**Who needs it**
- A rental firm runs 1/10 radio-controlled cars at events. Its hirers want cars that rise, drop and lean on command.
- The cars are driven by beginners, hit kerbs, and are repaired between sessions.

**Product**
- A two-servo active front suspension, steerable and sprung. Wheels, axles, tie rods and controller are the car's own.

**What it must do**
- Carry the front of a 2 kg car, 5 N a wheel.
- Move each front wheel up or down on its own by at least 22 mm, in 0.25 s or less.
- Keep at least 18 mm of spring travel at every ride height.
- Allow at least 25° of toe-in and 40° of toe-out.
- Take a knock of 15 N at each wheel upright, upward or rearward.
- Survive a hirer holding a wheel while the suspension moves.

**What it fits**
- Chassis member: 12 mm high, 55 mm wide, two M3 through holes 38 mm apart.
- Wheels: 4 x 8 x 3 mm ball bearings, 12 mm hexagons. Tie rods: M2.
- Supply: 6 V from a 5 A regulator. Receiver: three-pin plugs, 2.54 mm pitch, 1 to 2 ms pulses.

**Limits**
- Width 200 mm at any height, without wheels, steered straight ahead.
- 55 mm above the chassis member, loose leads excluded.
- Mass 180 g.

**Conditions**
- Dust and grit every day; no washing.
- The unit comes off the car whole, with hand tools. Worn joints can be renewed at a bench.
- The unit should show gold next to the wheels, as show cars do.

**Business**
- 500 units a year, built for €140 or less each, bought items included.
- We are a small model-car workshop with machine tools and an assembly bench. We buy from moulders, sheet-metal shops, foundries, printing bureaus, platers, spring makers, rubber suppliers and electronics dealers.

**Design reasoning**

Sizes are in millimetres: x across the car, y to the rear, z up. The shocks stand in the plane y = 0.

**1. Three load cases**
- Standing: 5 N a wheel.
- Kerb: 15 N at the upright.
- Held wheel: the hand stops the wheel, so the servo's stall torque sets the load. This one sizes the linkage.

**2. Two arms a side**
A single 41 mm arm would swing about 31° for the 22 mm asked, and tilt the wheel as much. Upper and lower arms of 39.5 and 41 mm move the wheel 26 mm, while the kingpin's lean changes only from about 8° to 11°. With the lower arm level, the unit is about 179 mm wide.

**3. The servo moves the top of the spring**
A servo on the arm's hinge would be simpler. A kerb would then load it with 15 N x 41 mm = 0.62 N m, more than the 0.55 N m stall of a micro servo. Standard-size servos would be stronger, but a pair weighs about 90 g, half the allowance. So the servo shifts the shock's upper eye, and the spring stays between wheel and gears.

**4. A rocker gives the servo leverage**
- At the drawn height the wheel acts at 39.8 mm from the lower hinge and the shock at 13.9 mm. So 5 N becomes 14 N in the shock.
- At full lift a kerb puts about 41 N into the shock, 23 mm from the rocker's pivot: 0.94 N m. A servo on that pivot would be driven back.
- A 7.5 mm horn and a link on the rocker's 19.7 mm arm turn 75° of servo into 26° of rocker. The kerb then asks about 0.34 N m, and standing at full lift about 0.11 N m, against 0.18 N m continuous.
- The sweep takes 75° / 700°/s = 0.11 s without load.

The price shows at the lowest height, where the link passes only 4.5 mm from the servo's axis. A held wheel there puts 0.55 N m / 4.47 mm = 123 N into link and shock. So the horn has a 1.6 mm boss that carries its M2 stud up to the link's ball. On a plain horn with a nut as spacer, the stud would be loaded 3.6 mm from its support and see about 1,050 MPa, above the 940 MPa yield of class 10.9. From the boss it is 2 mm, and 1,050 x 2 / 3.6 = 583 MPa.

**5. Servos upright, side by side**
Lying across the car, two servos with their ears need 61 mm, and a shelf and tower to match. Upright, with shafts 17 mm apart, they take 29 mm and stand in a tower 42 mm wide. The servo cap ends 44 mm above the chassis member.

**6. A short shock**
- The spring has 1.2 mm wire, 11 mm outside diameter and four working coils. Its rate is 79,300 x 1.2⁴ / (8 x 9.8³ x 4) = 5.5 N/mm.
- Fitted 0.8 mm short of its free length, it gives 48 N at the end of the 8 mm stroke. A kerb needs about 41 N at most, so the shock does not bottom.
- The stroke is worth 20 mm at the wheel at the lowest height and 22 mm at full lift.
- An O-ring on the rod cushions the end of bump. Closed-cell foam in the cylinder makes room for the entering rod.

**7. Ball joints that lean 37°**
At full lift each stud leans almost 37° from its socket's axis. A 5 mm steel ball on a 1.9 mm neck allows this in a 4.5 mm mouth. The ball sits between an acetal seat and a screwed plug. A rising wheel pulls the lower ball into its seat, so the plug's thread in the plastic arm is spared. The key for the stud passes through the plug.

The knuckle has room for 30° of toe-in and 45° of toe-out. I estimate 1 mm between steering eye and arms at 30°.

**8. Hinges that can be renewed**
Each arm turns on a 4 mm brass tube pressed through the bulkhead. A long M3 screw and lock nut clamp the tube, not the arm, which keeps 0.2 mm at each end. Grit will wear these plain bearings, so the tube can be pressed out and replaced.

**9. Materials follow cost and looks**
- Frame: the bulkhead has a window, shelf, lugs and cross bores. Milling it from aluminium costs too much, and a mould would need several slides for 500 pieces. Printed nylon needs no tool.
- Arms: 2,000 a year justify moulds, and ABS takes a bright plating. The upper arm is symmetrical, so one moulding serves both sides.
- Knuckles: cast brass holds the small threads and can be gold-plated.

**10. Leads that never flex**
Both servos are fixed to the frame, so no lead crosses a joint. The spare length is tied behind the tower. Two stalled servos draw 4 A from the 5 A regulator.

**Making**
- Bulkhead, brace, tower, cap, rockers: PA12 powder printing. Accurate bores are reamed afterwards.
- Arms: ABS moulding with 1° draft and pockets underneath, then reaming, tapping and gold plating.
- Knuckles: investment casting, with bearing seats and threads machined.
- Ball studs, seats, plugs, sleeves, and the shocks' rods, cylinders, glands, collars, pistons and guides: turned from bar.
- Horns: milled and broached for the 25-tooth spline.
- Hinge tubes: cut and faced. Shock foam: cut from cord. Springs: coiled.
- Bought: servos, rod ends, link studs, O-rings, inserts, screws, nuts and ties.

**Assembly**
1. Melt the inserts into bulkhead and tower.
2. Drop the ear nuts and servos into the tower, screw the lower ears, fit the cap, screw the upper ears, and screw the tower to the shelf.
3. Put seat, stud and plug into each arm, drop the shock's foot nuts into the lower arms, then screw the studs into the knuckles.
4. Hang the arms on tubes, screws and nuts.
5. Build and fill the shocks, pass them through the upper arms and screw their feet.
6. Fit rockers, sleeves, brace and pivot screws.
7. Centre the servos, then fit horns and links.

For service, the two chassis screws lift out behind the brace. Unplug the leads, free the tie rods, and the unit comes away whole.

**Check against the brief**
- 2 kg car: servo torque met, 0.11 N m against 0.18 continuous.
- Commanded travel 22 mm: met, 26 mm.
- Time 0.25 s: 0.11 s without load; to be tested under load.
- Spring travel 18 mm: met, 20 mm at the worst height.
- Steering 25° and 40°: to be tested over the whole travel. There is no stop on the knuckles, so the car's tie rods must limit the lock.
- Kerb, 15 N: spring and servo torque hold. The arms and the servo's outer bearing, at about 110 N, are to be tested. That is too near the bearing's 120 N rating, so the second bearing described below must relieve it here too.
- Held wheel: not met as drawn, still to be tested once changed, and the weakest point. At 123 N the horn stud sees about 583 MPa, within its yield of 940 MPa. But the servo's outer bearing would carry about 290 N, while ball bearings of its size, 5 x 8 x 2 mm, are rated at about 120 N static. There is no servo saver. Limiting the torque is no way out: 0.55 x 120 / 290 = 0.23 N m is less than the 0.34 N m that a kerb asks. Before release, the bearing's load must be brought within its rating. A second bearing ahead of the link has to be worked out, with a crank that holds the ball from both sides and a support on the frame. The model still lacks this change. A stalled motor also heats with 6 V x 2 A = 12 W; how long it bears this must be had from the maker, and a cut-off set to match.
- Chassis member: its section fits the 62.6 x 12.3 mm window and the screws 38 mm apart. But behind the window the tower screws' heads hang 1.65 mm under the shelf, over 0.3 mm of play. The member can join the car behind only by passing under them, so this is not met as drawn. The heads must be sunk into a thicker shelf.
- Wheels and tie rods: met, with 8 x 3 mm bearing seats, room for a 12 mm hexagon 0.5 mm off the knuckle, and M2 threads.
- Receiver: the 2.54 mm three-pin plug fits. Whether 1 to 2 ms pulses turn the servo its 75° isn't shown; its data sheet must settle that.
- Supply: met, 4 A of 5 A.
- Width 200 mm: met, 179 mm. Height 55 mm: met, 44 mm.
- Mass 180 g: estimated at 150 g; to be weighed.
- Dust: to be tested, as the hinges have no seals.
- Removal whole and renewable joints: met by the layout, once the tower screws' heads are sunk.
- Gold look: met by the plated arms and knuckles.
- €140: not costed; suppliers' prices and bench time must be added up before release. The untooled frame, the shared upper arm and the bar-turned small parts serve it.

The horns come within 1.3 mm of each other at the lowest height, so the servo end points must be set after trimming.

design.py (build123d, millimetres) builds the pieces and their assembly, and ends with product, the parts list, where each made piece names the folder of its shop programs. Its other words: bodies: what moves as one, the first standing still; joins: how the copies of a body hold; joints: a tree, each at 0 in the pose drawn; stops: copies that meet at the end of a range; loops: pins that close a linkage; couples: gears, screws, belts and cables; springs: their two ends; cables: drawn only; order: each copy with the way it comes from, and how far; show: about six seconds of the product at work; stands: false if it is held, hung or bolted down; mounted: what a wall, door or bench holds; bends: pressed aside as the other moves; part_of: the larger machine; in_place: wound, tied or threaded where it sits; carries: the load of its use; yearly: how many are made in a year; spec: the ratings, loads, sizes and flows of such a product; drives: what moves each axis; tools: tool points with their payload. Part 1 of 2:

FILE: design.py
"""Two-servo active front suspension for a 1/10 model car.

x runs across the car, y to the rear, z up. Places are (x, z) of the right side; the left side is its mirror.
"""

import functools
import math

from build123d import *


# ---- Linkage
SIDES = {"right": 1, "left": -1}
SERVO_AXIS = (8.5, 60.3)
HORN_RADIUS, HORN_LEAN = 7.5, 5  # the horns lean inward
ROCKER_PIVOT, LINK_EYE, SHOCK_TOP = (27.5, 39), (30.5, 58.5), (42.5, 59.5)
UPPER_HINGE, UPPER_BALL = (37.5, 37), (76.2, 29.1)
LOWER_HINGE, LOWER_BALL, SHOCK_FOOT = (41, 13.5), (80.8, 3.7), (56.5, 9.7)
TOE_IN = {1: 43, -1: 59}
LOCK_IN, LOCK_OUT = 30, 45  # the steering lock that the car's tie rods may use, at every ride height and stroke
SERVO_RANGE = (-30, 45)  # end points, set after trimming: inward to 1.3 mm between the horns, outward to full lift
HORN_BALL = (SERVO_AXIS[0] - HORN_RADIUS * math.sin(math.radians(HORN_LEAN)), SERVO_AXIS[1] + HORN_RADIUS * math.cos(math.radians(HORN_LEAN)))
SHOCK_LENGTH = math.dist(SHOCK_TOP, SHOCK_FOOT)
KINGPIN_LENGTH = math.dist(UPPER_BALL, LOWER_BALL)
KINGPIN_LEAN = math.degrees(math.atan2(LOWER_BALL[0] - UPPER_BALL[0], UPPER_BALL[1] - LOWER_BALL[1]))

# ---- Screws: thread -> pitch, clearance hole; button heads: diameter, height, key
PITCH = {1.4: 0.3, 2: 0.4, 2.5: 0.45, 3: 0.5, 7: 0.5, 8: 0.5}
CLEAR = {2: 2.2, 2.5: 2.7}
PRINTED_CLEAR = {2: 2.4, 2.5: 2.9, 3: 3.4}
PILOT = {2.5: 2, 3: 2.4}  # for thread-forming screws
RELIEF = {2.5: (1.9, 0.9), 3: (2.3, 0.9)}  # diameter and width of a thread relief
INSERT = {2: 3, 3: 4}  # heat-set inserts, as long as they are wide
BUTTON = {2: (3.8, 1.2, 1.3), 2.5: (4.7, 1.4, 1.5), 3: (5.7, 1.65, 2)}
NUT = {1.4: (3, 1.2), 2: (4, 1.6), 2.5: (5, 2), 3: (5.5, 2.4)}  # across flats, height
NYLON_COLLAR = {2: 0.6, 2.5: 0.75, 3: 1.6}  # of the lock nuts
CAP_HEAD = {2: (3.8, 2, 1.5, 1.1), 3: (5.5, 2, 2, 1.5)}  # diameter, height, key and its depth: ISO 4762 M2, DIN 7984 M3
LEAD_IN, CHIP_ROOM = 0.3, 0.3
SOCKET_PILOT = 0.05  # a broached socket is drilled this much over its flats
DRILL_POINT = 118

# ---- Bulkhead and brace
BULK_HALF_WIDTH, WINDOW_HALF_WIDTH, BULK_HALF_DEPTH = 35.3, 31.3, 11
BULK_BOTTOM, FLOOR_TOP = 11, 15
MEMBER_HEIGHT, MEMBER_PLAY, SHELF_CHAMFER = 12, 0.3, 0.5  # the window takes the car's cross member
BULK_CORNER_R, WINDOW_CORNER_R, PRINT_EDGE_R = 5, 2.5, 0.8
BARREL_R, LOWER_BARREL_R, LOWER_BARREL_HALF = 4, 3.6, 8.3
SHELF_BOTTOM, SHELF_TOP, SHELF_HALF_WIDTH, SHELF_FRONT = FLOOR_TOP + MEMBER_HEIGHT + MEMBER_PLAY, 31.3, 27.5, -10.7
SHELF_REAR = 21
CHASSIS_SCREW_X, CHASSIS_SCREW_Y, LONG_SCREW = 19, -6.4, 22
FLOOR_BOSS_D, FLOOR_BOSS = 7, 1.4  # under the floor, round each chassis screw's insert
LUG_R, LUG_FRONT, LUG_REAR = 3.6, -8, 9.3
SPRING_SCOOP_R, SPRING_SCOOP_X = 7.5, 48.4  # clears the spring at the lowest ride height
FLOOR_POCKET, SHELF_POCKET, POCKET_FRONT, POCKET_DEPTH = (54, 10.5), (26, 20.5), -2.5, 2.2  # under floor and shelf, to save powder and time
BRACE_FRONT, BRACE_END_R, BRACE_BOW, BRACE_WAIST = -12.6, 3.5, 0.6, 4
BRACE_THICK, BRACE_RAMP = 3, (20.5, 24.5)  # between its ends the back is set forward, so that the chassis screws pass it

# ---- Servo, bought: y runs along the case and z out along the shaft, from the back of the ears
SERVO_WIDTH, SERVO_LENGTH, SERVO_HEAD, SERVO_CORNER_R = 12, 23, 6, 1.2
SERVO_FRONT = 7.4
SERVO_DECK, SERVO_LID, SERVO_BACK, SERVO_WALL = 0, -12.6, -14.6, 0.8
SERVO_MID = SERVO_HEAD - SERVO_LENGTH / 2
EAR_PITCH, EAR_THICK, EAR_OVER = 28, 1.5, 1.2
EAR_HOLES = (SERVO_MID + EAR_PITCH / 2, SERVO_MID - EAR_PITCH / 2)
SERVO_Y = 18.2  # where the back of the ears lies
BOSS_D, BOSS_TOP, BOSS_STEPS = 9.4, 9.2, 3
PANEL, PANEL_Y, PANEL_BORDER, PANEL_STEP = (9, 8), -11.6, 0.9, 0.2  # sunk in two steps into the servo's face
SPLINE_TEETH, SPLINE_D, SPLINE_ROOT_D, SPLINE_LENGTH, SHAFT_END = 25, 4.9, 4.5, 2.5, 12.4  # 25T micro servo spline
GEAR_PIN_Y, MOTOR_Y, GEAR_PIN_D = -5.8, -11.2, 1.3
MOTOR_D, MOTOR_LENGTH, MOTOR_PINION_R = 10, 10, 0.9
GEARS = {"first": (GEAR_PIN_Y, 4.5, 1.2, 0.2), "second": (0, 4.6, 1.3, 1.4), "third": (GEAR_PIN_Y, 4.5, 1.2, 2.6)}  # axis, pitch radii of wheel and pinion, height
GEAR_FACE, OUTPUT_GEAR_R, OUTPUT_GEAR_Z, OUTPUT_GEAR_FACE, GEAR_ROOM = 1, 4.6, 3.9, 2.2, 6.4
OUTER_BEARING, INNER_BEARING = (5, 8, 2), (GEAR_PIN_D, 4, 1.2)
POT_D, POT_LENGTH, BOARD_Z, BOARD_THICK = 8, 3.5, -10.4, 0.8
CASE_SCREW_D, CASE_SCREW_INSET = 1, 1.3
WIRE_D = 1.2
LEAD_Z = -11.4
TIE_R, TIE_WIRE, TIE_TURNS = 3.4, 1.3, 3
PLUG_WIDTH, PLUG_THICK, PLUG_LENGTH, PLUG_PITCH = 8, 2.7, 14, 2.54  # JR servo plug

# ---- Servo tower and cap
TOWER_HALF_WIDTH, TOWER_FRONT, TOWER_REAR, TOWER_TOP = 21, 9.6, 32.8, 54.3
TOWER_STEP = 37  # underside of the overhanging rear
SERVO_PLAY, EAR_PLAY = 0.25, 0.2
ARCH_HALF_WIDTH, ARCH_HEIGHT = 8.5, 5
TOWER_SCREW_X, TOWER_SCREW_Y, TOWER_SCREW = 17.5, 16, 12
SPIGOT_D, SPIGOT_H, SPIGOT_PLAY, PEG_D, PEG_Y = 5, 1.2, 0.5, 3, 15.5
CAP_REAR, CAP_TOP, CAP_CORNER_R, CAP_TOE = 25.3, 71.3, 4, 11.5
CAP_BOSS_R, CAP_BOSS_LENGTH = 2.5, 1.8
CAP_SCREW_X, CAP_SCREW_Y, CAP_SCREW, CAP_SCREW_SINK, CAP_SCREW_BORE = 18, 21.7, 20, 2.3, 4.2
UPPER_EAR_SCREW, LOWER_EAR_SCREW = 8, 16
EAR_NUT_PLAY = 0.3  # also how far the lower screw lies down its notch, so that the nut clears the case

# ---- Horn, link and rocker
HORN_HUB_D, HORN_HEIGHT, HORN_ARM_THICK, HORN_TIP, HORN_TIP_WIDTH, HORN_TIP_R = 8.4, 5.1, 3, 10.6, 5.2, 1.2
HORN_RECESS_D, HORN_RECESS = 5.5, 1.3
HORN_BOSS_D, HORN_BOSS = 4.6, 1.6  # carries the stud up to the link's ball
HORN_SOCKET, SPLINE_PLAY = 2.9, 0.01
HORN_SCREW, HORN_STUD = 5, 12
EYE_D, EYE_WIDTH, EYE_BALL_D, EYE_BALL_WIDTH, SHANK_D, EYE_FLAT = 6.8, 3, 4.8, 4, 5.3, 4.8
LONG_SHANK, SHORT_SHANK, SHANK_SOLID = 11.7, 7.5, 3
LINK_STUD = 12
ROCKER_WIDTH, ROCKER_HUB_R, ROCKER_HEAD_R, CROSS_SCREW = 10, 4, 3.6, 12
ROCKER_PLAY, FORK_WIDTH, CROSS_BORE, NUT_POCKET, NUT_POCKET_DEPTH = 0.3, 4.4, 2.1, 4.3, 1.2
LUG_INSIDE = ROCKER_WIDTH / 2 + ROCKER_PLAY
SLEEVE_D, SLEEVE_BORE, SLEEVE_CHAMFER, SLEEVE_LENGTH, ROCKER_BORE = 4.45, 3.1, 0.2, LUG_INSIDE - LUG_FRONT, 4.5

# ---- Shock: stations are measured down from the top eye
STROKE = 8
COLLAR_D, COLLAR_THICK, SPRING_PILOT_D, SPRING_PILOT = 12, 2.5, 8.2, 1.2
SPRING_D, SPRING_WIRE, SPRING_COILS, SPRING_FITTED = 11, 1.2, 4, 18.5
SPRING_FREE = 19.3  # 5.5 N/mm: the car's weight takes up 1.7 mm of the stroke, and three times that weight 6.1 to 6.7 mm
BUMPER_CORD, BUMPER_SQUEEZE, COLLAR_NOSE_D = 2, 0.8, 5.5  # an O-ring on the rod cushions the end of the stroke
ROD_D = 2
ROD_THREAD, ROD_END_D, ROD_TAIL = 3, 1.4, 2.8  # the corners of the piston's nut stay clear of the bore
STUD_LENGTH = 4  # into the rod ends
BODY_D = 5.4
BODY_THREAD_D, BODY_THREAD, BODY_NOSE_D, BODY_NOSE = 7, 2.5, 6.3, 1.3  # the plain nose passes the tap's run-out in the gland
BODY_BORE, BODY_DRILL_D, BODY_FLOOR, REAMER_SHORT = 3.8, 3.6, 1, 0.5
FOAM_D, FOAM_LENGTH = 4, 4.2  # closed cells at the foot of the bore, 47 mm3, give way to the 25 mm3 of rod that enter
GLAND_D, GLAND_RISE, GLAND_LIP, GLAND_FLANGE, GLAND_SKIRT_D = 11, 5, 1, 2, 8.6
SEAL_BORE, SEAL_CORD, SEAL_ROOM, SEAL_LEAD_IN, ROD_PLAY = 3.7, 1, 1.2, 0.4, 0.1
GUIDE_D, GUIDE_THICK, GUIDE_FLANGE, PISTON_D, PISTON_THICK = 4.4, 1, 0.65, 3.7, 1.2
BODY_SEAL = (4.5, 0.8)  # O-ring on the mouth, squeezed to the height of the guide's flange
SPRING_TOP = SHORT_SHANK + COLLAR_THICK
SPRING_FOOT = SPRING_TOP + SPRING_FITTED
GLAND_TOP = SPRING_FOOT - GLAND_RISE
COLLAR_LENGTH = GLAND_TOP - STROKE - BUMPER_CORD + BUMPER_SQUEEZE - SHORT_SHANK
GUIDE_TOP = GLAND_TOP + GLAND_LIP + 2 * SEAL_ROOM
BODY_TOP = GUIDE_TOP + GUIDE_THICK
BODY_HEAD = BODY_NOSE + BODY_THREAD
GLAND_LENGTH = BODY_TOP + BODY_HEAD - GLAND_TOP
BODY_LENGTH = round(SHOCK_LENGTH - SHORT_SHANK - BODY_TOP, 2)
BODY_DRILLED = BODY_LENGTH - BODY_FLOOR
BODY_REAMED = BODY_DRILLED - REAMER_SHORT
ROD_TOP = SHORT_SHANK + COLLAR_LENGTH - ROD_THREAD
ROD_LENGTH = BODY_TOP - ROD_TOP

# ---- Arms: outlines are corners (x, z or y, radius) measured from the hinge
DRAFT, ARM_EDGE_R = 1, 1
ARM_WALL, POCKET_R = 2, 0.5
ARM_HALF_WIDTH, ARM_TIP_R, ARM_THICK, LEG_PLAY = 15.3, 6.6, 5.7, 0.3
UPPER_LEG, LOWER_LEG = BULK_HALF_DEPTH + LEG_PLAY, LOWER_BARREL_HALF + LEG_PLAY  # inner faces of the legs
UPPER_WINDOW, UPPER_WINDOW_WALL = 23, 1.7  # the window reaches out far enough to clear the gland's knurled rim at full lift
HINGE_D, HINGE_WALL, HINGE_SCREW, HINGE_THREAD = 4, 0.45, 38, 12  # each arm turns on one brass tube, which a long screw and a lock nut clamp
HINGE_BORE, BARREL_BORE, HINGE_END_PLAY, HINGE_CHAMFER = 4.1, 3.97, 0.2, 0.1  # the tube runs in the arm and is pressed into the bulkhead
HINGE_LENGTH = 2 * (ARM_HALF_WIDTH + HINGE_END_PLAY)
HINGE_CORED_D = 3.6  # as moulded, before reaming
PIN_HOLE_D, PIN_HOLE_Y, PIN_HOLE_DEPTH = 1.2, 5.2, 2.5
MARK_D, MARK_DEPTH, MARKS = 3.6, 0.15, [(32, -4.4), (20, -9.5), (21, 5)]  # ejector marks
FOOT_BOSS_R, FOOT_RIDGE_R, FOOT_SLOT, FOOT_PAD_Y = 2.6, 2, 11, 9.8
FOOT_RIDGE_END, FOOT_GAP, FOOT_SCREW, FOOT_NUT_PLAY, FOOT_TIP_BORE = -8.8, 4.2, 16, 0.15, 2.1

# ---- Kingpin balls and knuckle
BALL_D, BALL_PLAY, BALL_NECK_D, BALL_TOP, BALL_KEY, BALL_SOCKET = 5, 0.1, 1.9, 2.1, 1.5, 1.5
BALL_REACH, BALL_THREAD_D, BALL_THREAD, BALL_NECK_END, BALL_NECK_FILLET = 4.8, 2.5, 3, 4.1, 0.5
BALL_COLLAR_D, BALL_COLLAR_RIM = 3.6, 0.4  # the stud is tightened on this collar, which passes the seat's mouth
DISH_D, DISH_DEPTH, DISH_SHIFT = 7.8, 0.4, 1.7  # in each arm, where the collar leans at full lift
BALL_PLUG_D, BALL_PLUG_KEY = 8, 2.5
SEAT_D, SEAT_BACK, SEAT_FRONT, SEAT_STOP_D, SEAT_MOUTH_D, SEAT_TAPPED = 7.4, 3.2, 1.5, 6.4, 4.5, 3.6
SPINDLE_RISE = 12.3  # along the kingpin from the lower ball
RING_R, RING_INNER, RING_OUTER, RING_LAND_D = 5.6, -2.2, 7, 6.6  # a 12 mm wheel hexagon 0.5 off the outer face clears the lower arm
WHEEL_BEARING_D, WHEEL_BEARING_WIDTH, BEARING_CORED_D = 8, 3, 7.4  # seats for 4 x 8 x 3 ball bearings
POST_D = 4.8
RING_FLARE = 1.6  # lets the countersink past the upper post
STEER_STUD, STEER_RISE, STEER_CROWN, STEER_EDGE_R = (-3.8, -22.2), 1.3, 0.25, 0.55
STEER_EYE_D, STEER_THICK, STEER_STUD_D, STEER_STUD_TOP, STEER_THREAD = 5.6, 2, 4.2, 5.8, 3
STEER_FLANGE_D, STEER_FLANGE = 5, 0.5
STEER_ROWS = [(3.2, -3.8, 0, 7.2, 7.2), (3.4, -6.2, -0.1, 6.7, 4), (3, -9.5, -0.1, 6, 3.1), (1.8, -13.5, 0.2, 5.7, 2.7), (-0.6, -18, 0.7, 5.4, 2.3), (*STEER_STUD, STEER_RISE, 4.6, 1.8)]  # x, y, z, width, height

ON_FLOOR = (Align.CENTER, Align.CENTER, Align.MIN)
HANGING = (Align.CENTER, Align.CENTER, Align.MAX)


def relative(point, origin):
    return (point[0] - origin[0], point[1] - origin[1])


def outline(corners, plane=Plane.XY):
    """A closed sketch through corners (u, v) or (u, v, radius)."""
    with BuildSketch(plane) as shape:
        Polygon(*[corner[:2] for corner in corners], align=None)
        for corner in corners:
            if len(corner) > 2:
                fillet(shape.vertices().sort_by_distance(corner[:2])[0], corner[2])
    return shape.sketch


def mirrored(corners, across=0):
    """Corners followed by their mirror images, in which the first (or, with across 1, the second) coordinate changes its sign."""
    return [*corners, *[(*corner[:across], -corner[across], *corner[across + 1:]) for corner in reversed(corners)]]


def front(y):
    """The plane at y, seen from the front: holes go to the rear, and so do extrusions with a negative amount."""
    return Plane.XZ.offset(-y)


def hexagon(across_flats, z):
    with BuildSketch(Plane.XY.offset(z)) as shape:
        RegularPolygon(across_flats / 2, 6, major_radius=False)
    return shape.sketch


def nut_pocket(flats, rise, place, draft=0):
    """The section of a pocket that a nut drops into: its flats slide down the walls, and its lowest corner stops in a vee."""
    corner = flats / math.sqrt(3)
    return outline([(0, -corner), *mirrored([(flats / 2, -corner / 2), (flats / 2 + (rise + corner / 2) * math.tan(math.radians(draft)), rise)])], Plane(place))


def spline_corners(play=0):
    radii = (SPLINE_D / 2 + play, SPLINE_ROOT_D / 2 + play)
    steps = ((-0.1, 0), (0.1, 0), (0.4, 1), (0.6, 1))
    return [(radii[k] * math.sin(turn := math.tau * (tooth + part) / SPLINE_TEETH), radii[k] * math.cos(turn)) for tooth in range(SPLINE_TEETH) for part, k in steps][::-1]


# ================================================================ Printed frame

UP, DOWN, TO_REAR, TO_FRONT = (0, 0, 1), (0, 0, -1), (0, 1, 0), (0, -1, 0)


def hole(x, y, z, along, d, depth, tap=0, tap_depth=0, ream=0, lead_in=0):
    """A hole that is cut in a jig after printing or moulding; depth is that of its full diameter."""
    return {"at": (x, y, z), "along": along, "d": d, "depth": depth, "tap": tap, "tap_depth": tap_depth, "ream": ream, "countersink": (ream or d) + 2 * lead_in if lead_in else 0}


def tapped(x, y, z, along, thread, length, through=False):
    return hole(x, y, z, along, round(thread - PITCH[thread], 2), length + (1.5 if through else 2 * PITCH[thread]), thread, length + through)


def point_length(d):
    return d / 2 / math.tan(math.radians(DRILL_POINT / 2))


def drilled(holes):
    """What drills, reamers and taps take out."""
    with BuildPart() as chips:
        for h in holes:
            with Locations(Plane(h["at"], z_dir=h["along"])):
                Cylinder((h["ream"] or h["d"]) / 2, h["depth"], align=ON_FLOOR)
                with Locations((0, 0, h["depth"])):
                    Cone(h["d"] / 2, 0, point_length(h["d"]), align=ON_FLOOR)
                if h["countersink"]:
                    Cone(h["countersink"] / 2, 0, h["countersink"] / 2, align=ON_FLOOR)
                if h["tap"]:
                    Cylinder(h["tap"] / 2, h["tap_depth"], align=ON_FLOOR)
    return chips.part


BARRELS = ((UPPER_HINGE, BULK_HALF_DEPTH), (LOWER_HINGE, LOWER_BARREL_HALF))
BULKHEAD_HOLES = [hole(s * x, -y, z, TO_REAR, HINGE_D - 0.2, 2 * y + 1, ream=BARREL_BORE, lead_in=LEAD_IN) for s in (1, -1) for (x, z), y in BARRELS]
BULKHEAD_HOLES += [hole(s * ROCKER_PIVOT[0], LUG_FRONT, ROCKER_PIVOT[1], TO_REAR, ROCKER_BORE - 0.2, -LUG_FRONT, ream=ROCKER_BORE) for s in (1, -1)]


def make_bulkhead():
    (ux, uz), (lx, lz), (px, pz) = UPPER_HINGE, LOWER_HINGE, ROCKER_PIVOT
    r, wall = BARREL_R, BULK_HALF_WIDTH
    section = [(wall, BULK_BOTTOM, BULK_CORNER_R), (wall, uz - 6.5, 3), (ux + r, uz - 2.5, r), (ux + r, uz + r, r - 0.1), (WINDOW_HALF_WIDTH + 0.8, uz + r, 2), (WINDOW_HALF_WIDTH, uz - 3, 10), (WINDOW_HALF_WIDTH, FLOOR_TOP, WINDOW_CORNER_R)]
    low = LOWER_BARREL_R
    barrel = [(wall - 3, BULK_BOTTOM + 1.2), (lx + low, lz - low - 0.8, low), (lx + low, lz + 2.2, low), (wall - 0.5, lz + 8.5), (wall - 3, lz + 8.5)]
    with BuildPart() as bulkhead:
        extrude(outline(mirrored(section), Plane.XZ), amount=BULK_HALF_DEPTH, both=True)
        fillet([edge for face in bulkhead.faces().filter_by(Axis.Y) for edge in face.edges()], PRINT_EDGE_R)
        for s in (1, -1):
            extrude(outline([(s * x, *rest) for x, *rest in barrel], Plane.XZ), amount=LOWER_BARREL_HALF, both=True)
        shelf = [(SHELF_HALF_WIDTH, SHELF_FRONT, 1.5), (SHELF_HALF_WIDTH, -LUG_INSIDE, 1), (WINDOW_HALF_WIDTH + 1, -LUG_INSIDE), (WINDOW_HALF_WIDTH + 1, LUG_REAR), (TOWER_HALF_WIDTH + 3, LUG_REAR), (TOWER_HALF_WIDTH, SHELF_REAR, 2)]
        extrude(outline(mirrored(shelf), Plane.XY.offset(SHELF_BOTTOM)), amount=SHELF_TOP - SHELF_BOTTOM)
        chamfer(bulkhead.edges().filter_by(Axis.X).sort_by_distance((0, SHELF_FRONT, SHELF_BOTTOM))[0], SHELF_CHAMFER)
        for start, end in ((LUG_FRONT, -LUG_INSIDE), (LUG_INSIDE, LUG_REAR)):  # rocker lugs
            with BuildSketch(front(start)):
                for s in (1, -1):
                    with Locations((s * px, pz)):
                        Circle(LUG_R)
                    add(outline([(s * (px + 0.8), pz + LUG_R - 0.1), (s * ux, uz + BARREL_R - 0.5), (s * (ux - 3), SHELF_TOP + 0.5), (s * (px - 1.5), pz - LUG_R + 0.4)]))
            extrude(amount=start - end)
        with Locations(*[(s * SPRING_SCOOP_X, 0, uz) for s in (1, -1)]):
            Cylinder(SPRING_SCOOP_R, 4 * BARREL_R, mode=Mode.SUBTRACT)
        for pocket, z in ((FLOOR_POCKET, BULK_BOTTOM), (SHELF_POCKET, SHELF_BOTTOM)):
            with BuildSketch(Plane.XY.offset(z)):
                with Locations((0, POCKET_FRONT)):
                    RectangleRounded(*pocket, WINDOW_CORNER_R, align=(Align.CENTER, Align.MIN))
            extrude(amount=POCKET_DEPTH, mode=Mode.SUBTRACT)
        for s in (1, -1):
            with Locations(Location((s * CHASSIS_SCREW_X, CHASSIS_SCREW_Y, BULK_BOTTOM - FLOOR_BOSS), (180, 0, 0))):
                Cylinder(FLOOR_BOSS_D / 2, FLOOR_BOSS, align=HANGING)
                CounterBoreHole(PRINTED_CLEAR[3] / 2, INSERT[3] / 2, INSERT[3], SHELF_TOP - BULK_BOTTOM + FLOOR_BOSS)
            with Locations((s * TOWER_SCREW_X, TOWER_SCREW_Y, SHELF_TOP)):
                CounterBoreHole(PRINTED_CLEAR[3] / 2, (SPIGOT_D + SPIGOT_PLAY) / 2, SPIGOT_H + SPIGOT_PLAY, SHELF_TOP - SHELF_BOTTOM)
            with Locations(front(LUG_INSIDE) * Pos(s * px, pz)):
                Hole(INSERT[3] / 2, LUG_REAR - LUG_INSIDE)
        add(drilled(BULKHEAD_HOLES), mode=Mode.SUBTRACT)
    return bulkhead.part


def make_brace():
    half = ROCKER_PIVOT[0]
    crown = BRACE_END_R + BRACE_BOW
    with BuildPart() as brace:
        with BuildSketch(Plane.XZ):
            with BuildLine():
                Spline((-half, BRACE_END_R), (0, crown), (half, BRACE_END_R), tangents=((1, 0), (1, 0)))
                ThreePointArc((half, BRACE_END_R), (half + BRACE_END_R, 0), (half, -BRACE_END_R))
                ThreePointArc((half, -BRACE_END_R), (0, crown - BRACE_WAIST), (-half, -BRACE_END_R))
                ThreePointArc((-half, -BRACE_END_R), (-half - BRACE_END_R, 0), (-half, BRACE_END_R))
            make_face()
        extrude(amount=BRACE_FRONT - LUG_FRONT)
        fillet(brace.faces().sort_by(Axis.Y)[0].edges(), PRINT_EDGE_R * 0.75)
        back = LUG_FRONT - BRACE_FRONT
        extrude(outline(mirrored([(BRACE_RAMP[0], BRACE_THICK, 4), (BRACE_RAMP[1], back), (BRACE_RAMP[1], back + 1)])), amount=2 * crown, both=True, mode=Mode.SUBTRACT)
        with Locations(*[Plane.XZ * Pos(s * half, 0) for s in (1, -1)]):
            Hole(PRINTED_CLEAR[3] / 2)
    return brace.part


UPPER_EAR_Z, LOWER_EAR_Z = (SERVO_AXIS[1] + y for y in EAR_HOLES)
SERVO_BOTTOM, SERVO_TOP = SERVO_AXIS[1] + SERVO_HEAD - SERVO_LENGTH, SERVO_AXIS[1] + SERVO_HEAD
POCKET_WIDTH = SERVO_WIDTH + 2 * SERVO_PLAY
LOWER_SCREW_Z = LOWER_EAR_Z - EAR_NUT_PLAY
CAP_HOLES = [hole(s * SERVO_AXIS[0], SERVO_Y, UPPER_EAR_Z, TO_REAR, PILOT[2.5] - 0.2, CAP_REAR + CAP_BOSS_LENGTH + 1 - SERVO_Y, ream=PILOT[2.5], lead_in=LEAD_IN) for s in (1, -1)]


def make_servo_tower():
    side = [(TOWER_FRONT, SHELF_TOP), (SHELF_REAR, SHELF_TOP), (SHELF_REAR + 3, TOWER_STEP), (TOWER_REAR, TOWER_STEP), (TOWER_REAR, TOWER_TOP), (TOWER_FRONT, TOWER_TOP, 1.5)]
    rib = [(TOWER_FRONT - 1.2, SHELF_TOP), (TOWER_FRONT + 1, SHELF_TOP), (TOWER_FRONT + 1, SERVO_BOTTOM + 2), (TOWER_FRONT, SERVO_BOTTOM + 2)]
    with BuildPart() as tower:
        extrude(outline(side, Plane.YZ), amount=TOWER_HALF_WIDTH, both=True)
        fillet([edge for face in tower.faces().filter_by(Axis.X) for edge in face.edges() if edge.center().Z > TOWER_STEP], PRINT_EDGE_R)
        for s in (1, -1):
            extrude(outline(rib, Plane.YZ.offset(s * (TOWER_HALF_WIDTH - 4.3))), amount=1.2, both=True)
        with BuildSketch(front(TOWER_FRONT)):
            with Locations((0, SHELF_TOP)):
                RectangleRounded(2 * ARCH_HALF_WIDTH, 2 * ARCH_HEIGHT, ARCH_HEIGHT - 0.2)
            with Locations(*[(s * SERVO_AXIS[0], SERVO_BOTTOM - SERVO_PLAY) for s in (1, -1)]):
                RectangleRounded(POCKET_WIDTH, SERVO_LENGTH, 0.5, align=(Align.CENTER, Align.MIN))
        extrude(amount=TOWER_FRONT - TOWER_REAR, mode=Mode.SUBTRACT)
        flats, height = NUT[2.5]
        for s in (1, -1):  # each lower ear drops into a slot, and a lock nut in a pocket behind draws it against the slot's front wall
            with Locations((s * SERVO_AXIS[0], SERVO_Y - EAR_THICK, LOWER_EAR_Z - EAR_OVER - 0.6)):
                Box(POCKET_WIDTH, EAR_THICK + 2 * EAR_PLAY, SERVO_LENGTH, align=(Align.CENTER, Align.MIN, Align.MIN), mode=Mode.SUBTRACT)
            extrude(nut_pocket(flats + EAR_NUT_PLAY, SERVO_LENGTH, front(SERVO_Y) * Pos(s * SERVO_AXIS[0], LOWER_SCREW_Z)), amount=-height - NYLON_COLLAR[2.5] - EAR_NUT_PLAY, mode=Mode.SUBTRACT)
            with Locations(front(TOWER_FRONT) * Pos(s * SERVO_AXIS[0], LOWER_SCREW_Z)):
                Hole(PRINTED_CLEAR[2.5] / 2)
        with Locations(*[(s * TOWER_SCREW_X, TOWER_SCREW_Y, SHELF_TOP) for s in (1, -1)]):
            Cylinder(SPIGOT_D / 2, SPIGOT_H, align=HANGING)
        with Locations(*[(s * TOWER_SCREW_X, TOWER_SCREW_Y, SHELF_BOTTOM) for s in (1, -1)]):
            Cylinder(PILOT[3] / 2, TOWER_SCREW + 1, align=ON_FLOOR, mode=Mode.SUBTRACT)
        with Locations(*[(s * CAP_SCREW_X, CAP_SCREW_Y, TOWER_TOP) for s in (1, -1)]):
            Hole(INSERT[2] / 2, TOWER_TOP - CAP_TOP + CAP_SCREW_SINK + CAP_SCREW + 1)
        with Locations(*[(s * CAP_SCREW_X, PEG_Y, TOWER_TOP) for s in (1, -1)]):
            Hole((PEG_D + SPIGOT_PLAY) / 2, SPIGOT_H + SPIGOT_PLAY)
    return tower.part


def make_servo_cap():
    face = [(TOWER_HALF_WIDTH, TOWER_TOP), (TOWER_HALF_WIDTH, CAP_TOP, CAP_CORNER_R)]
    side = [(CAP_TOE, TOWER_TOP), (CAP_REAR, TOWER_TOP), (CAP_REAR, CAP_TOP + 1), (SERVO_Y, CAP_TOP + 1), (SERVO_Y, TOWER_TOP + 4, 11), (CAP_TOE, TOWER_TOP + 0.8)]
    with BuildPart() as cap:
        extrude(outline(mirrored(face), front(CAP_TOE - 1)), amount=CAP_TOE - CAP_REAR - 2)
        extrude(outline(side, Plane.YZ), amount=TOWER_HALF_WIDTH + 1, both=True, mode=Mode.INTERSECT)
        fillet([edge for edge in cap.edges() if edge.center().Z > TOWER_TOP + 0.9 and (abs(edge.center().Y - CAP_REAR) < 0.01 or edge.bounding_box().max.Y < SERVO_Y + 0.01) and (abs(edge.center().X) > 1 or edge.center().Z > CAP_TOP - 0.1)], PRINT_EDGE_R * 0.75)
        with Locations(*[front(CAP_REAR) * Pos(s * SERVO_AXIS[0], UPPER_EAR_Z) for s in (1, -1)]):
            Cylinder(CAP_BOSS_R - 0.1, 2 * CAP_BOSS_LENGTH)
        with BuildSketch(front(CAP_TOE)):
            with Locations(*[(s * SERVO_AXIS[0], SERVO_TOP + SERVO_PLAY) for s in (1, -1)]):
                RectangleRounded(POCKET_WIDTH, SERVO_LENGTH, 0.5, align=(Align.CENTER, Align.MAX))
        extrude(amount=CAP_TOE - TOWER_REAR, mode=Mode.SUBTRACT)
        with Locations((0, SERVO_Y, TOWER_TOP)):  # only the outer legs flare
            Box(2 * SERVO_AXIS[0], SERVO_Y, SERVO_LENGTH, align=(Align.CENTER, Align.MAX, Align.MIN), mode=Mode.SUBTRACT)
        with Locations(*[(s * CAP_SCREW_X, PEG_Y, TOWER_TOP) for s in (1, -1)]):
            Cylinder(PEG_D / 2, SPIGOT_H, align=HANGING)
        with Locations(*[(s * CAP_SCREW_X, CAP_SCREW_Y, CAP_TOP) for s in (1, -1)]):
            CounterBoreHole(PRINTED_CLEAR[2] / 2, CAP_SCREW_BORE / 2, CAP_SCREW_SINK)
        add(drilled(CAP_HOLES), mode=Mode.SUBTRACT)
    return cap.part


ROCKER_LINK, ROCKER_SHOCK = relative(LINK_EYE, ROCKER_PIVOT), relative(SHOCK_TOP, ROCKER_PIVOT)


def rocker_holes(s):
    return [hole(0, -ROCKER_WIDTH / 2, 0, TO_REAR, ROCKER_BORE - 0.2, ROCKER_WIDTH + 2, ream=ROCKER_BORE, lead_in=LEAD_IN),
            *[hole(s * x, -ROCKER_WIDTH / 2, z, TO_REAR, CROSS_BORE - 0.2, ROCKER_WIDTH + 1, ream=CROSS_BORE, lead_in=LEAD_IN / 2) for x, z in (ROCKER_LINK, ROCKER_SHOCK)]]


def make_rocker(s=1):
    (lx, lz), (sx, sz), hub, head = ROCKER_LINK, ROCKER_SHOCK, ROCKER_HUB_R, ROCKER_HEAD_R
    with BuildPart() as rocker:
        with BuildSketch(Plane.XZ):
            with BuildLine():
                foot = CenterArc((0, 0), hub, 180, 215)
                nose = CenterArc((sx, sz), head, -90, 180)
                Spline(nose @ 1, (lx + 2, lz + 4.4), (lx - 3.2, lz + 2.2), (-3.1, 12), foot @ 0, tangents=((-1, 0), (0, -1)))
                Spline(foot @ 1, (1.7, 7.5), (3.6, 13), (8.5, 16), nose @ 0, tangents=(foot % 1, (1, 0)))
            make_face()
        extrude(amount=ROCKER_WIDTH / 2, both=True)
        fillet([edge for face in rocker.faces().filter_by(Axis.Y) for edge in face.edges()], PRINT_EDGE_R)
        link_fork = [(lx + 6.3, lz + 8), (lx + 3.4, lz - 4, 3.5), (-6, lz - 5.5), (-6, lz + 8)]
        shock_fork = [(sx - 4.4, sz + 8), (sx - 4.4, sz - 2), (sx - 6.5, sz - 8), (sx + 8, sz - 8), (sx + 8, sz + 8)]
        for fork in (link_fork, shock_fork):
            extrude(outline(fork, Plane.XZ), amount=FORK_WIDTH / 2, both=True, mode=Mode.SUBTRACT)
        with Locations(Location((-5.1, 0, lz - 4), (0, 13, 0))):  # scoop under the link
            Cylinder(3.6, 26, mode=Mode.SUBTRACT)
        with BuildSketch(front(ROCKER_WIDTH / 2)):  # pockets hold the lock nuts
            with Locations(ROCKER_LINK, ROCKER_SHOCK):
                RegularPolygon(NUT_POCKET / 2, 6, major_radius=False)
        extrude(amount=NUT_POCKET_DEPTH, mode=Mode.SUBTRACT)
        add(drilled(rocker_holes(1)), mode=Mode.SUBTRACT)
        if s < 0:
            mirror(about=Plane.YZ, mode=Mode.REPLACE)
    return rocker.part


def make_rocker_right():
    return make_rocker(1)


def make_rocker_left():
    return make_rocker(-1)


# ================================================================ Moulded arms and cast knuckles

def nose(a, b, centre_x):
    """The corner between a and b whose rounding is the arm's tip about the ball."""
    def touching(point, turn):
        aim = math.atan2(-point[1], centre_x - point[0]) + turn * math.asin(ARM_TIP_R / math.dist(point[:2], (centre_x, 0)))
        return math.tan(aim)
    ka, kb = touching(a, -1), touching(b, 1)
    x = (b[1] - a[1] + ka * a[0] - kb * b[0]) / (ka - kb)
    return (x, a[1] + ka * (x - a[0]), ARM_TIP_R)


UPPER_TIP, LOWER_TIP, FOOT = relative(UPPER_BALL, UPPER_HINGE), relative(LOWER_BALL, LOWER_HINGE), relative(SHOCK_FOOT, LOWER_HINGE)
UPPER_FACE, LOWER_FACE = UPPER_TIP[1] + SEAT_BACK, LOWER_TIP[1] - SEAT_BACK + ARM_THICK  # flat tops of the tips
ARM_START, ARM_END, ARM_LOW, ARM_HIGH = -12, 56, -15, 6  # bounds of the sketches

UPPER_TOP = [(-3.7, 3.7, 3.6), (16, 3.7, 25), (32, UPPER_FACE, 2)]
UPPER_UNDER = [(-3.8, 0), (-3.4, -3.9, 3.3), (15, -2.4, 20), (31, UPPER_FACE - ARM_THICK, 4)]
UPPER_FLANK = [(11, -ARM_HALF_WIDTH, 30), (11, ARM_HALF_WIDTH, 30)]
UPPER_PLAN = [(ARM_START, -ARM_HALF_WIDTH), UPPER_FLANK[0], nose(*UPPER_FLANK, UPPER_TIP[0]), UPPER_FLANK[1], (ARM_START, ARM_HALF_WIDTH),
              (ARM_START, UPPER_LEG), (8, UPPER_LEG, 14), (UPPER_WINDOW, 6, 7.5), (UPPER_WINDOW, -6, 7.5), (8, -UPPER_LEG, 14), (ARM_START, -UPPER_LEG)]
UPPER_POCKETS = [mirrored([(UPPER_WINDOW + UPPER_WINDOW_WALL, 7.1, 8), (14, 10.7, 0.6), (14, 12.5, 0.6), (33, 6.6, 1)], across=1)]

LOWER_TOP = [(-3.9, 3.9, 3.8), (2.6, 3.9, 3.8), (5.2, 0.9, 3), (29, LOWER_FACE, 45)]
LOWER_UNDER = [(-4, 0), (-3.6, -3, 3.4), (28, LOWER_FACE - ARM_THICK, 60)]
LOWER_FLANK = [(13.5, -ARM_HALF_WIDTH, 45), (22, 8.2, 10)]
LOWER_PLAN = [(ARM_START, -ARM_HALF_WIDTH), LOWER_FLANK[0], nose(*LOWER_FLANK, LOWER_TIP[0]), LOWER_FLANK[1], (FOOT[0] + 3.2, FOOT_PAD_Y, 2), (FOOT[0] - 3.2, FOOT_PAD_Y, 2), (6, ARM_HALF_WIDTH, 6),
              (ARM_START, ARM_HALF_WIDTH), (ARM_START, LOWER_LEG), (7.5, LOWER_LEG, 3), (7.5, -LOWER_LEG, 3), (ARM_START, -LOWER_LEG)]
LOWER_POCKETS = [[(5, -13.3, 1), (12.5, -13.1, 20), (34, -6.2, 1), (34, 4.8, 1), (22.5, 6, 1), (22.5, -4.2, 1), (19, -4.2, 1), (19, -8.5, 1), (12, -8.5, 1), (12, -4.2, 0.8), (9.5, -4.2, 1), (9.5, -10.5, 2), (5, -10.5, 1)],
                 [(4.5, 10.5, 0.8), (9.5, 10.5, 3.8), (9.5, 4.2, 1), (12.5, 4.2, 1), (12.5, 7.6, 1), (4.5, 14.2, 0.8)]]


def side_body(corners, start=ARM_START, drop=0, half_width=30, floor=ARM_LOW - 15):
    """All that lies under a side outline."""
    line = [(x, z - drop, *r) for x, z, *r in corners]
    lead = [(start, line[0][1])] if start < line[0][0] else []
    with BuildPart() as under:
        extrude(outline([(start, floor), *lead, *line, (ARM_END, line[-1][1]), (ARM_END, floor)], Plane.XZ), amount=half_width, both=True)
    return under.part


def drafted(corners):
    """A plan outline, true to size at the hinge's height, that narrows upward."""
    with BuildPart() as prism:
        with BuildSketch(Plane.XY.offset(ARM_LOW)):
            add(outline(corners))
            offset(amount=-ARM_LOW * math.tan(math.radians(DRAFT)), kind=Kind.INTERSECTION)
        extrude(amount=ARM_HIGH - ARM_LOW, taper=DRAFT)
    return prism.part


def crown_rim(faces):
    """The edges where drafted walls meet the top."""
    crown = [face for face in faces if abs(face.normal_at().Y) < 1e-6 and abs(face.normal_at().Z - math.sin(math.radians(DRAFT))) > 1e-4 and face.normal_at().Z > -0.5]
    rim = [edge for face in crown for edge in face.edges()]
    return [edge for edge in rim if sum(edge.is_same(other) for other in rim) == 1 and edge.center().Z > ARM_LOW + 0.1]


def arm_skin(plan, top):
    """The outside of an arm, before its underside is cut."""
    with BuildPart() as skin:
        add(drafted(plan))
        add(side_body(top, start=top[0][0]), mode=Mode.INTERSECT)
        fillet(crown_rim(skin.faces()), ARM_EDGE_R)
    return skin.part


def arm_hollow(pockets, top):
    """The pockets under an arm, which leave an even wall."""
    with BuildPart() as hollow:
        for pocket in pockets:
            add(drafted(pocket))
        add(side_body(top[1:], drop=ARM_WALL * 1.1), mode=Mode.INTERSECT)
        fillet(crown_rim(hollow.faces()), POCKET_R)
    return hollow.part


def seat_core(tip, way):
    """The cored hole for a ball seat, which goes in from above (way 1) or below; it is drilled to size later."""
    with BuildPart() as core:
        with Locations(Plane((tip[0], 0, tip[1] + way * (SEAT_BACK - ARM_THICK)), z_dir=(0, 0, way))):
            Cone(SEAT_STOP_D / 2, SEAT_STOP_D / 2 + ARM_THICK * math.tan(math.radians(DRAFT)), ARM_THICK, align=ON_FLOOR)
    return core.part


def dish(tip, way):
    """A shallow recess on the knuckle's side of a tip."""
    with BuildPart() as recess:
        with Locations(Plane((tip[0] + way * DISH_SHIFT, 0, tip[1] + way * (SEAT_BACK - ARM_THICK + DISH_DEPTH)), z_dir=(0, 0, -way))):
            Cone(DISH_D / 2 - DISH_DEPTH, DISH_D / 2 + DISH_DEPTH, 2 * DISH_DEPTH, align=ON_FLOOR)
    return recess.part


def seat_hole(x, z, way):
    """Tapped for the plug; the drill's point leaves the cone on which the seat rests."""
    core = BALL_PLUG_D - PITCH[BALL_PLUG_D]
    return hole(x, 0, z + way * SEAT_BACK, (0, 0, -way), core, SEAT_BACK + SEAT_FRONT - point_length(core - SEAT_STOP_D), BALL_PLUG_D, SEAT_TAPPED)


HINGE_HOLE = hole(0, -ARM_HALF_WIDTH - 0.2, 0, TO_REAR, HINGE_BORE - 0.2, 2 * ARM_HALF_WIDTH + 3, ream=HINGE_BORE)
UPPER_ARM_HOLES = [HINGE_HOLE, seat_hole(*UPPER_TIP, 1)]


@functools.cache
def upper_arm_moulding():
    with BuildPart() as arm:
        add(arm_skin(UPPER_PLAN, UPPER_TOP))
        add(side_body(UPPER_UNDER), mode=Mode.SUBTRACT)
        add(arm_hollow(UPPER_POCKETS, UPPER_TOP), mode=Mode.SUBTRACT)
        add(seat_core(UPPER_TIP, 1), mode=Mode.SUBTRACT)
        add(dish(UPPER_TIP, 1), mode=Mode.SUBTRACT)
        with Locations(*[(UPPER_TIP[0], y, UPPER_FACE) for y in (PIN_HOLE_Y, -PIN_HOLE_Y)]):
            Hole(PIN_HOLE_D / 2, PIN_HOLE_DEPTH)
        Cylinder(HINGE_CORED_D / 2, 3 * ARM_HALF_WIDTH, rotation=(90, 0, 0), mode=Mode.SUBTRACT)
    return arm.part


def make_upper_arm():
    with BuildPart() as arm:
        add(upper_arm_moulding())
        add(drilled(UPPER_ARM_HOLES), mode=Mode.SUBTRACT)
    return arm.part


FOOT_NUT_END = -EYE_BALL_WIDTH / 2 - NUT[2][1] - NYLON_COLLAR[2] - FOOT_NUT_PLAY


def lower_arm_holes(s):
    """The last one carries the tip of the shock's screw."""
    return [HINGE_HOLE, seat_hole(s * LOWER_TIP[0], LOWER_TIP[1], -1), hole(s * FOOT[0], FOOT_NUT_END, FOOT[1], TO_FRONT, FOOT_TIP_BORE, FOOT_SCREW - FOOT_PAD_Y + FOOT_NUT_END + 0.6)]


def ejector_marks():
    with BuildPart() as marks:
        with Locations(*MARKS):
            Cylinder(MARK_D / 2, -2 * ARM_LOW)
        add(side_body(LOWER_TOP[1:], drop=MARK_DEPTH), mode=Mode.SUBTRACT)
    return marks.part


def foot_nut_pocket():
    """Holds the lock nut that clamps the shock's ball against the rear cheek"""
    with BuildPart() as pocket:
        extrude(nut_pocket(NUT[2][0] + FOOT_NUT_PLAY, ARM_HIGH, front(0) * Pos(FOOT), DRAFT / 2), amount=ARM_HALF_WIDTH)
        split(bisect_by=Plane(front(FOOT_NUT_END) * Pos(FOOT) * Rot(DRAFT / 2, 0, 0)), keep=Keep.BOTTOM)
    return pocket.part


@functools.cache
def lower_arm_moulding():
    fx, fz = FOOT
    with BuildPart() as arm:
        add(arm_skin(LOWER_PLAN, LOWER_TOP))
        for radius, start, end in ((FOOT_BOSS_R, FOOT_PAD_Y, 0), (FOOT_RIDGE_R, 0, FOOT_RIDGE_END)):  # boss and ridge over the shock's screw
            with BuildSketch(front(start)):
                with Locations(FOOT):
                    Circle(radius)
                    Rectangle(2 * radius, 2, align=(Align.CENTER, Align.MAX))
            extrude(amount=start - end)
        add(ejector_marks(), mode=Mode.SUBTRACT)
        add(side_body(LOWER_UNDER), mode=Mode.SUBTRACT)
        add(arm_hollow(LOWER_POCKETS, LOWER_TOP), mode=Mode.SUBTRACT)
        with BuildSketch(Plane.XY.offset(ARM_HIGH)):
            with Locations((fx - 0.5, (EYE_BALL_WIDTH - FOOT_GAP) / 2)):
                RectangleRounded(FOOT_SLOT, FOOT_GAP + 2 * (ARM_HIGH - fz) * math.tan(math.radians(DRAFT / 2)), 1)
        extrude(amount=ARM_LOW - ARM_HIGH, taper=DRAFT / 2, mode=Mode.SUBTRACT)
        add(foot_nut_pocket(), mode=Mode.SUBTRACT)
        with Locations(front(0) * Pos(FOOT)):
            Cylinder(CLEAR[2] / 2, FOOT_PAD_Y + 1, align=HANGING, mode=Mode.SUBTRACT)
        add(seat_core(LOWER_TIP, -1), mode=Mode.SUBTRACT)
        add(dish(LOWER_TIP, -1), mode=Mode.SUBTRACT)
        with Locations(*[(LOWER_TIP[0], y, LOWER_FACE) for y in (PIN_HOLE_Y, -PIN_HOLE_Y)]):
            Hole(PIN_HOLE_D / 2, PIN_HOLE_DEPTH)
        Cylinder(HINGE_CORED_D / 2, 3 * ARM_HALF_WIDTH, rotation=(90, 0, 0), mode=Mode.SUBTRACT)
    return arm.part


def make_lower_arm(s=1):
    with BuildPart() as arm:
        add(lower_arm_moulding())
        add(drilled(lower_arm_holes(1)), mode=Mode.SUBTRACT)
        if s < 0:
            mirror(about=Plane.YZ, mode=Mode.REPLACE)
    return arm.part


def make_lower_arm_right():
    return make_lower_arm(1)


def make_lower_arm_left():
    return make_lower_arm(-1)


def kingpin(s):
    """Up the kingpin."""
    return Vector(-s * math.sin(math.radians(KINGPIN_LEAN)), 0, math.cos(math.radians(KINGPIN_LEAN)))


POST_UP, POST_DOWN = KINGPIN_LENGTH - SPINDLE_RISE - BALL_REACH, SPINDLE_RISE - BALL_REACH


def knuckle_holes(s):
    up = kingpin(s)
    return [*[hole(s * x, 0, 0, (s * way, 0, 0), WHEEL_BEARING_D - 0.2, WHEEL_BEARING_WIDTH, ream=WHEEL_BEARING_D, lead_in=LEAD_IN / 2) for x, way in ((RING_OUTER, -1), (RING_INNER, 1))],
            *[tapped(*(up * post), tuple(up * -math.copysign(1, post)), BALL_THREAD_D, abs(post) - RING_LAND_D / 2, through=True) for post in (POST_UP, -POST_DOWN)],
            tapped(s * STEER_STUD[0], STEER_STUD[1], STEER_STUD_TOP, DOWN, 2, STEER_THREAD)]


def crowned(width, height):
    """A section of the steering arm: its faces fall away from the parting line."""
    edge = height / 2 - STEER_CROWN
    with BuildSketch() as section:
        with BuildLine():
            for side in (1, -1):
                ThreePointArc((-width / 2, side * edge), (0, side * height / 2), (width / 2, side * edge))
                Line((side * width / 2, -edge), (side * width / 2, edge))
        make_face()
        fillet(section.vertices(), STEER_EDGE_R)
    return section.sketch


@functools.cache
def knuckle_moulding():
    middle, lean = (RING_INNER + RING_OUTER) / 2, (RING_OUTER - RING_INNER) / 2 * math.tan(math.radians(DRAFT))
    with BuildPart() as knuckle:
        revolve(outline([(RING_INNER, 0), (RING_OUTER, 0), (RING_OUTER, RING_R - lean, 0.3), (middle, RING_R), (RING_INNER, RING_R - lean, 0.3)]), Axis.X)
        for x, y, z, width, height in STEER_ROWS:
            with BuildSketch(front(y)):
                with Locations((x, z)):
                    add(crowned(width, height))
        loft()
        with Locations((*STEER_STUD, STEER_RISE)):
            eye = Cylinder(STEER_EYE_D / 2, STEER_THICK, mode=Mode.PRIVATE)
            flange = Cylinder(STEER_FLANGE_D / 2, STEER_THICK / 2 + STEER_FLANGE, align=ON_FLOOR, mode=Mode.PRIVATE)
            stud = Cylinder(STEER_STUD_D / 2, STEER_STUD_TOP - STEER_RISE, align=ON_FLOOR, mode=Mode.PRIVATE)
        add(eye.fillet(0.5, eye.edges().filter_by(GeomType.CIRCLE)))
        add(flange.fillet(0.3, flange.edges().sort_by(Axis.Z)[-1:]))
        add(stud.fillet(0.5, stud.edges().sort_by(Axis.Z)[-1:]))
        with Locations(Plane(kingpin(1) * -POST_DOWN, x_dir=(0, 1, 0), z_dir=kingpin(1))):
            posts = Cylinder(POST_D / 2, POST_UP + POST_DOWN, align=ON_FLOOR, mode=Mode.PRIVATE)
        add(posts.chamfer(0.5, None, posts.edges().filter_by(GeomType.CIRCLE)))
        mouth, land, end = WHEEL_BEARING_D / 2 + LEAD_IN, RING_LAND_D / 2, RING_OUTER - middle
        half = [(0, land), (end - WHEEL_BEARING_WIDTH, land + 0.1), (end, BEARING_CORED_D / 2), (end, mouth), (end + RING_FLARE, mouth + RING_FLARE), (end + RING_FLARE, 0)]
        revolve(outline([(middle + x, r) for x, r in mirrored(half)[:-1]]), Axis.X, mode=Mode.SUBTRACT)
    return knuckle.part


def make_knuckle(s=1):
    with BuildPart() as knuckle:
        add(knuckle_moulding())
        add(drilled(knuckle_holes(1)), mode=Mode.SUBTRACT)
        if s < 0:
            mirror(about=Plane.YZ, mode=Mode.REPLACE)
    return knuckle.part


def make_knuckle_right():
    return make_knuckle(1)


def make_knuckle_left():
    return make_knuckle(-1)


# ================================================================ Turned and milled pieces, each standing on z = 0 unless noted

def turned(corners):
    """The half section (radius, z) of a turned piece."""
    return outline(corners, Plane.XZ)


def threaded_end(thread, root, length):
    """The corners of a threaded end with its relief and chamfer, from the shoulder at z = root; length has a sign."""
    (relief, width), way, chamfer = RELIEF[thread], math.copysign(1, length), 0.8 * PITCH[thread]
    return [(relief / 2, root), (relief / 2, root + way * width), (thread / 2, root + way * width), (thread / 2, root + length - way * chamfer), (thread / 2 - chamfer, root + length), (0, root + length)]

def socket_pilot(key, top, depth):
    return hole(0, 0, top, DOWN, key + SOCKET_PILOT, depth + CHIP_ROOM)


def make_hinge_tube():
    with BuildPart() as tube:
        Cylinder(HINGE_D / 2, HINGE_LENGTH, align=ON_FLOOR)
        chamfer(tube.edges().filter_by(GeomType.CIRCLE), HINGE_CHAMFER)
        Hole(HINGE_D / 2 - HINGE_WALL)
    return tube.part


BALL_TIP = -BALL_REACH - BALL_THREAD
BALL_SHANK = [(BALL_COLLAR_D / 2, BALL_COLLAR_RIM - BALL_REACH), (BALL_COLLAR_D / 2, -BALL_REACH), *threaded_end(BALL_THREAD_D, -BALL_REACH, -BALL_THREAD)]


def make_ball_stud():
    """Origin in the ball's centre. Tight on its collar, the lower stud's tip stays 0.4 short of the bearing's seat."""
    with BuildPart() as stud:
        Sphere(BALL_D / 2)
        split(bisect_by=Plane.XY.offset(BALL_TOP), keep=Keep.BOTTOM)
        revolve(turned([(0, 0), (BALL_NECK_D / 2, 0), (BALL_NECK_D / 2, -BALL_NECK_END), *BALL_SHANK]))
        fillet([edge for edge in stud.edges().filter_by(GeomType.CIRCLE) if abs(edge.radius - BALL_NECK_D / 2) < 0.01 and edge.arc_center.Z > BALL_COLLAR_RIM - BALL_REACH], BALL_NECK_FILLET)
        add(drilled([socket_pilot(BALL_KEY, BALL_TOP, BALL_SOCKET)]), mode=Mode.SUBTRACT)
        extrude(hexagon(BALL_KEY, BALL_TOP), amount=-BALL_SOCKET, mode=Mode.SUBTRACT)
    return stud.part


SOCKET_R = (BALL_D + BALL_PLAY) / 2
SEAT_LIP = -math.sqrt(SOCKET_R**2 - (SEAT_MOUTH_D / 2) ** 2)
SEAT_FLARE_R = SEAT_MOUTH_D / 2 + SEAT_FRONT + SEAT_LIP
SEAT_CONE = [(SEAT_D / 2, point_length(SEAT_D - SEAT_STOP_D) - SEAT_FRONT), (SEAT_STOP_D / 2, -SEAT_FRONT)]
PLUG_RIM = [(BALL_PLUG_D / 2 - LEAD_IN, 0), (BALL_PLUG_D / 2, LEAD_IN)]


def make_ball_seat():
    """The half of the socket that the stud passes through, toward -z; origin in the ball's centre."""
    with BuildPart() as seat:
        revolve(turned([(0, 0), (SEAT_D / 2, 0), *SEAT_CONE, (SEAT_FLARE_R, -SEAT_FRONT), (SEAT_MOUTH_D / 2, SEAT_LIP), (0, SEAT_LIP)]))
        Sphere(SOCKET_R, mode=Mode.SUBTRACT)
    return seat.part


def make_ball_plug():
    """The other half; origin in the ball's centre. It is greased, screwed into the arm and tightened on the seat, which leaves the ball its play."""
    with BuildPart() as plug:
        revolve(turned([(0, 0), *PLUG_RIM, (BALL_PLUG_D / 2, SEAT_BACK), (0, SEAT_BACK)]))
        Sphere(SOCKET_R, mode=Mode.SUBTRACT)
        Hole((BALL_PLUG_KEY + SOCKET_PILOT) / 2)
        extrude(hexagon(BALL_PLUG_KEY, SEAT_BACK), amount=-SEAT_BACK, mode=Mode.SUBTRACT)
    return plug.part


def make_rocker_sleeve():
    with BuildPart() as sleeve:
        Cylinder(SLEEVE_D / 2, SLEEVE_LENGTH, align=ON_FLOOR)
        chamfer(sleeve.edges().filter_by(GeomType.CIRCLE), SLEEVE_CHAMFER)
        Hole(SLEEVE_BORE / 2)
    return sleeve.part


HORN_OUTLINE = [(HORN_HUB_D / 2 - 0.2, 0), (HORN_TIP_WIDTH / 2, HORN_TIP, HORN_TIP_R)]


def make_horn():
    """The hub stands on z = 0 and the arm points along y."""
    with BuildPart() as horn:
        Cylinder(HORN_HUB_D / 2, HORN_HEIGHT, align=ON_FLOOR)
        extrude(outline(mirrored(HORN_OUTLINE), Plane.XY.offset(HORN_HEIGHT)), amount=-HORN_ARM_THICK)
        with Locations((0, 0, HORN_HEIGHT)):
            CounterBoreHole(CLEAR[2] / 2, HORN_RECESS_D / 2, HORN_RECESS)
            with Locations((0, HORN_RADIUS, HORN_BOSS)):
                Cylinder(HORN_BOSS_D / 2, HORN_BOSS, align=HANGING)
                Hole(1)
        Cylinder(SPLINE_ROOT_D / 2, HORN_SOCKET, align=ON_FLOOR, mode=Mode.SUBTRACT)
        extrude(outline(spline_corners(SPLINE_PLAY)), amount=SPLINE_LENGTH, mode=Mode.SUBTRACT)
    return horn.part


COLLAR_STUD = [(COLLAR_D / 2, -0.4), (COLLAR_D / 2 - 0.4, 0), *threaded_end(3, 0, STUD_LENGTH)]
COLLAR_NOSE = [(0, -COLLAR_LENGTH), (COLLAR_NOSE_D / 2 - LEAD_IN, -COLLAR_LENGTH), (COLLAR_NOSE_D / 2, LEAD_IN - COLLAR_LENGTH), (COLLAR_NOSE_D / 2, -COLLAR_THICK - SPRING_PILOT),
               (SPRING_PILOT_D / 2 - LEAD_IN, -COLLAR_THICK - SPRING_PILOT), (SPRING_PILOT_D / 2, LEAD_IN - COLLAR_THICK - SPRING_PILOT), (SPRING_PILOT_D / 2, -COLLAR_THICK), (COLLAR_D / 2, -COLLAR_THICK)]
COLLAR_HOLE = tapped(0, 0, -COLLAR_LENGTH, UP, 2, ROD_THREAD + 0.8)


def make_shock_collar():
    """Upper spring seat; origin on the face that meets the rod end."""
    with BuildPart() as collar:
        revolve(turned([*COLLAR_NOSE, *COLLAR_STUD]))
        add(drilled([COLLAR_HOLE]), mode=Mode.SUBTRACT)
    return collar.part


ROD_HEAD = [(0, ROD_LENGTH), (ROD_D / 2 - LEAD_IN, ROD_LENGTH), (ROD_D / 2, ROD_LENGTH - LEAD_IN)]
ROD_FOOT = [(ROD_D / 2, 0.2), (ROD_D / 2 - 0.05, 0), (ROD_END_D / 2, 0), (ROD_END_D / 2, 0.25 - ROD_TAIL), (ROD_END_D / 2 - 0.25, -ROD_TAIL), (0, -ROD_TAIL)]


def make_shock_rod():
    """Origin on the shoulder that the piston meets. The seals go on from this end, whose thread is smaller than their bore."""
    with BuildPart() as rod:
        revolve(turned([*ROD_HEAD, *ROD_FOOT]))
    return rod.part


def washer(outer, inner, thick):
    with BuildPart() as ring:
        Cylinder(outer / 2, thick, align=ON_FLOOR)
        Hole(inner / 2)
    return ring.part


PISTON = (PISTON_D, ROD_END_D + 0.05, PISTON_THICK)  # the oil is throttled in the gap round it
GUIDE_SECTION = [((SEAL_BORE - 0.05) / 2, GUIDE_THICK), ((SEAL_BORE - 0.05) / 2, GUIDE_FLANGE), (GUIDE_D / 2, GUIDE_FLANGE), (GUIDE_D / 2, 0)]


def make_piston():
    return washer(*PISTON)


def make_rod_guide():
    with BuildPart() as guide:
        revolve(turned([(0, GUIDE_THICK), *GUIDE_SECTION, (0, 0)]))
        Hole((ROD_D + ROD_PLAY) / 2)
    return guide.part


def make_shock_foam():
    with BuildPart() as foam:
        Cylinder(FOAM_D / 2, FOAM_LENGTH, align=ON_FLOOR)
    return foam.part


GLAND_NECK = [(0, 0), (SPRING_PILOT_D / 2 - 0.8, 0), (SPRING_PILOT_D / 2, -0.8), (SPRING_PILOT_D / 2, -GLAND_RISE), (GLAND_D / 2, -GLAND_RISE)]
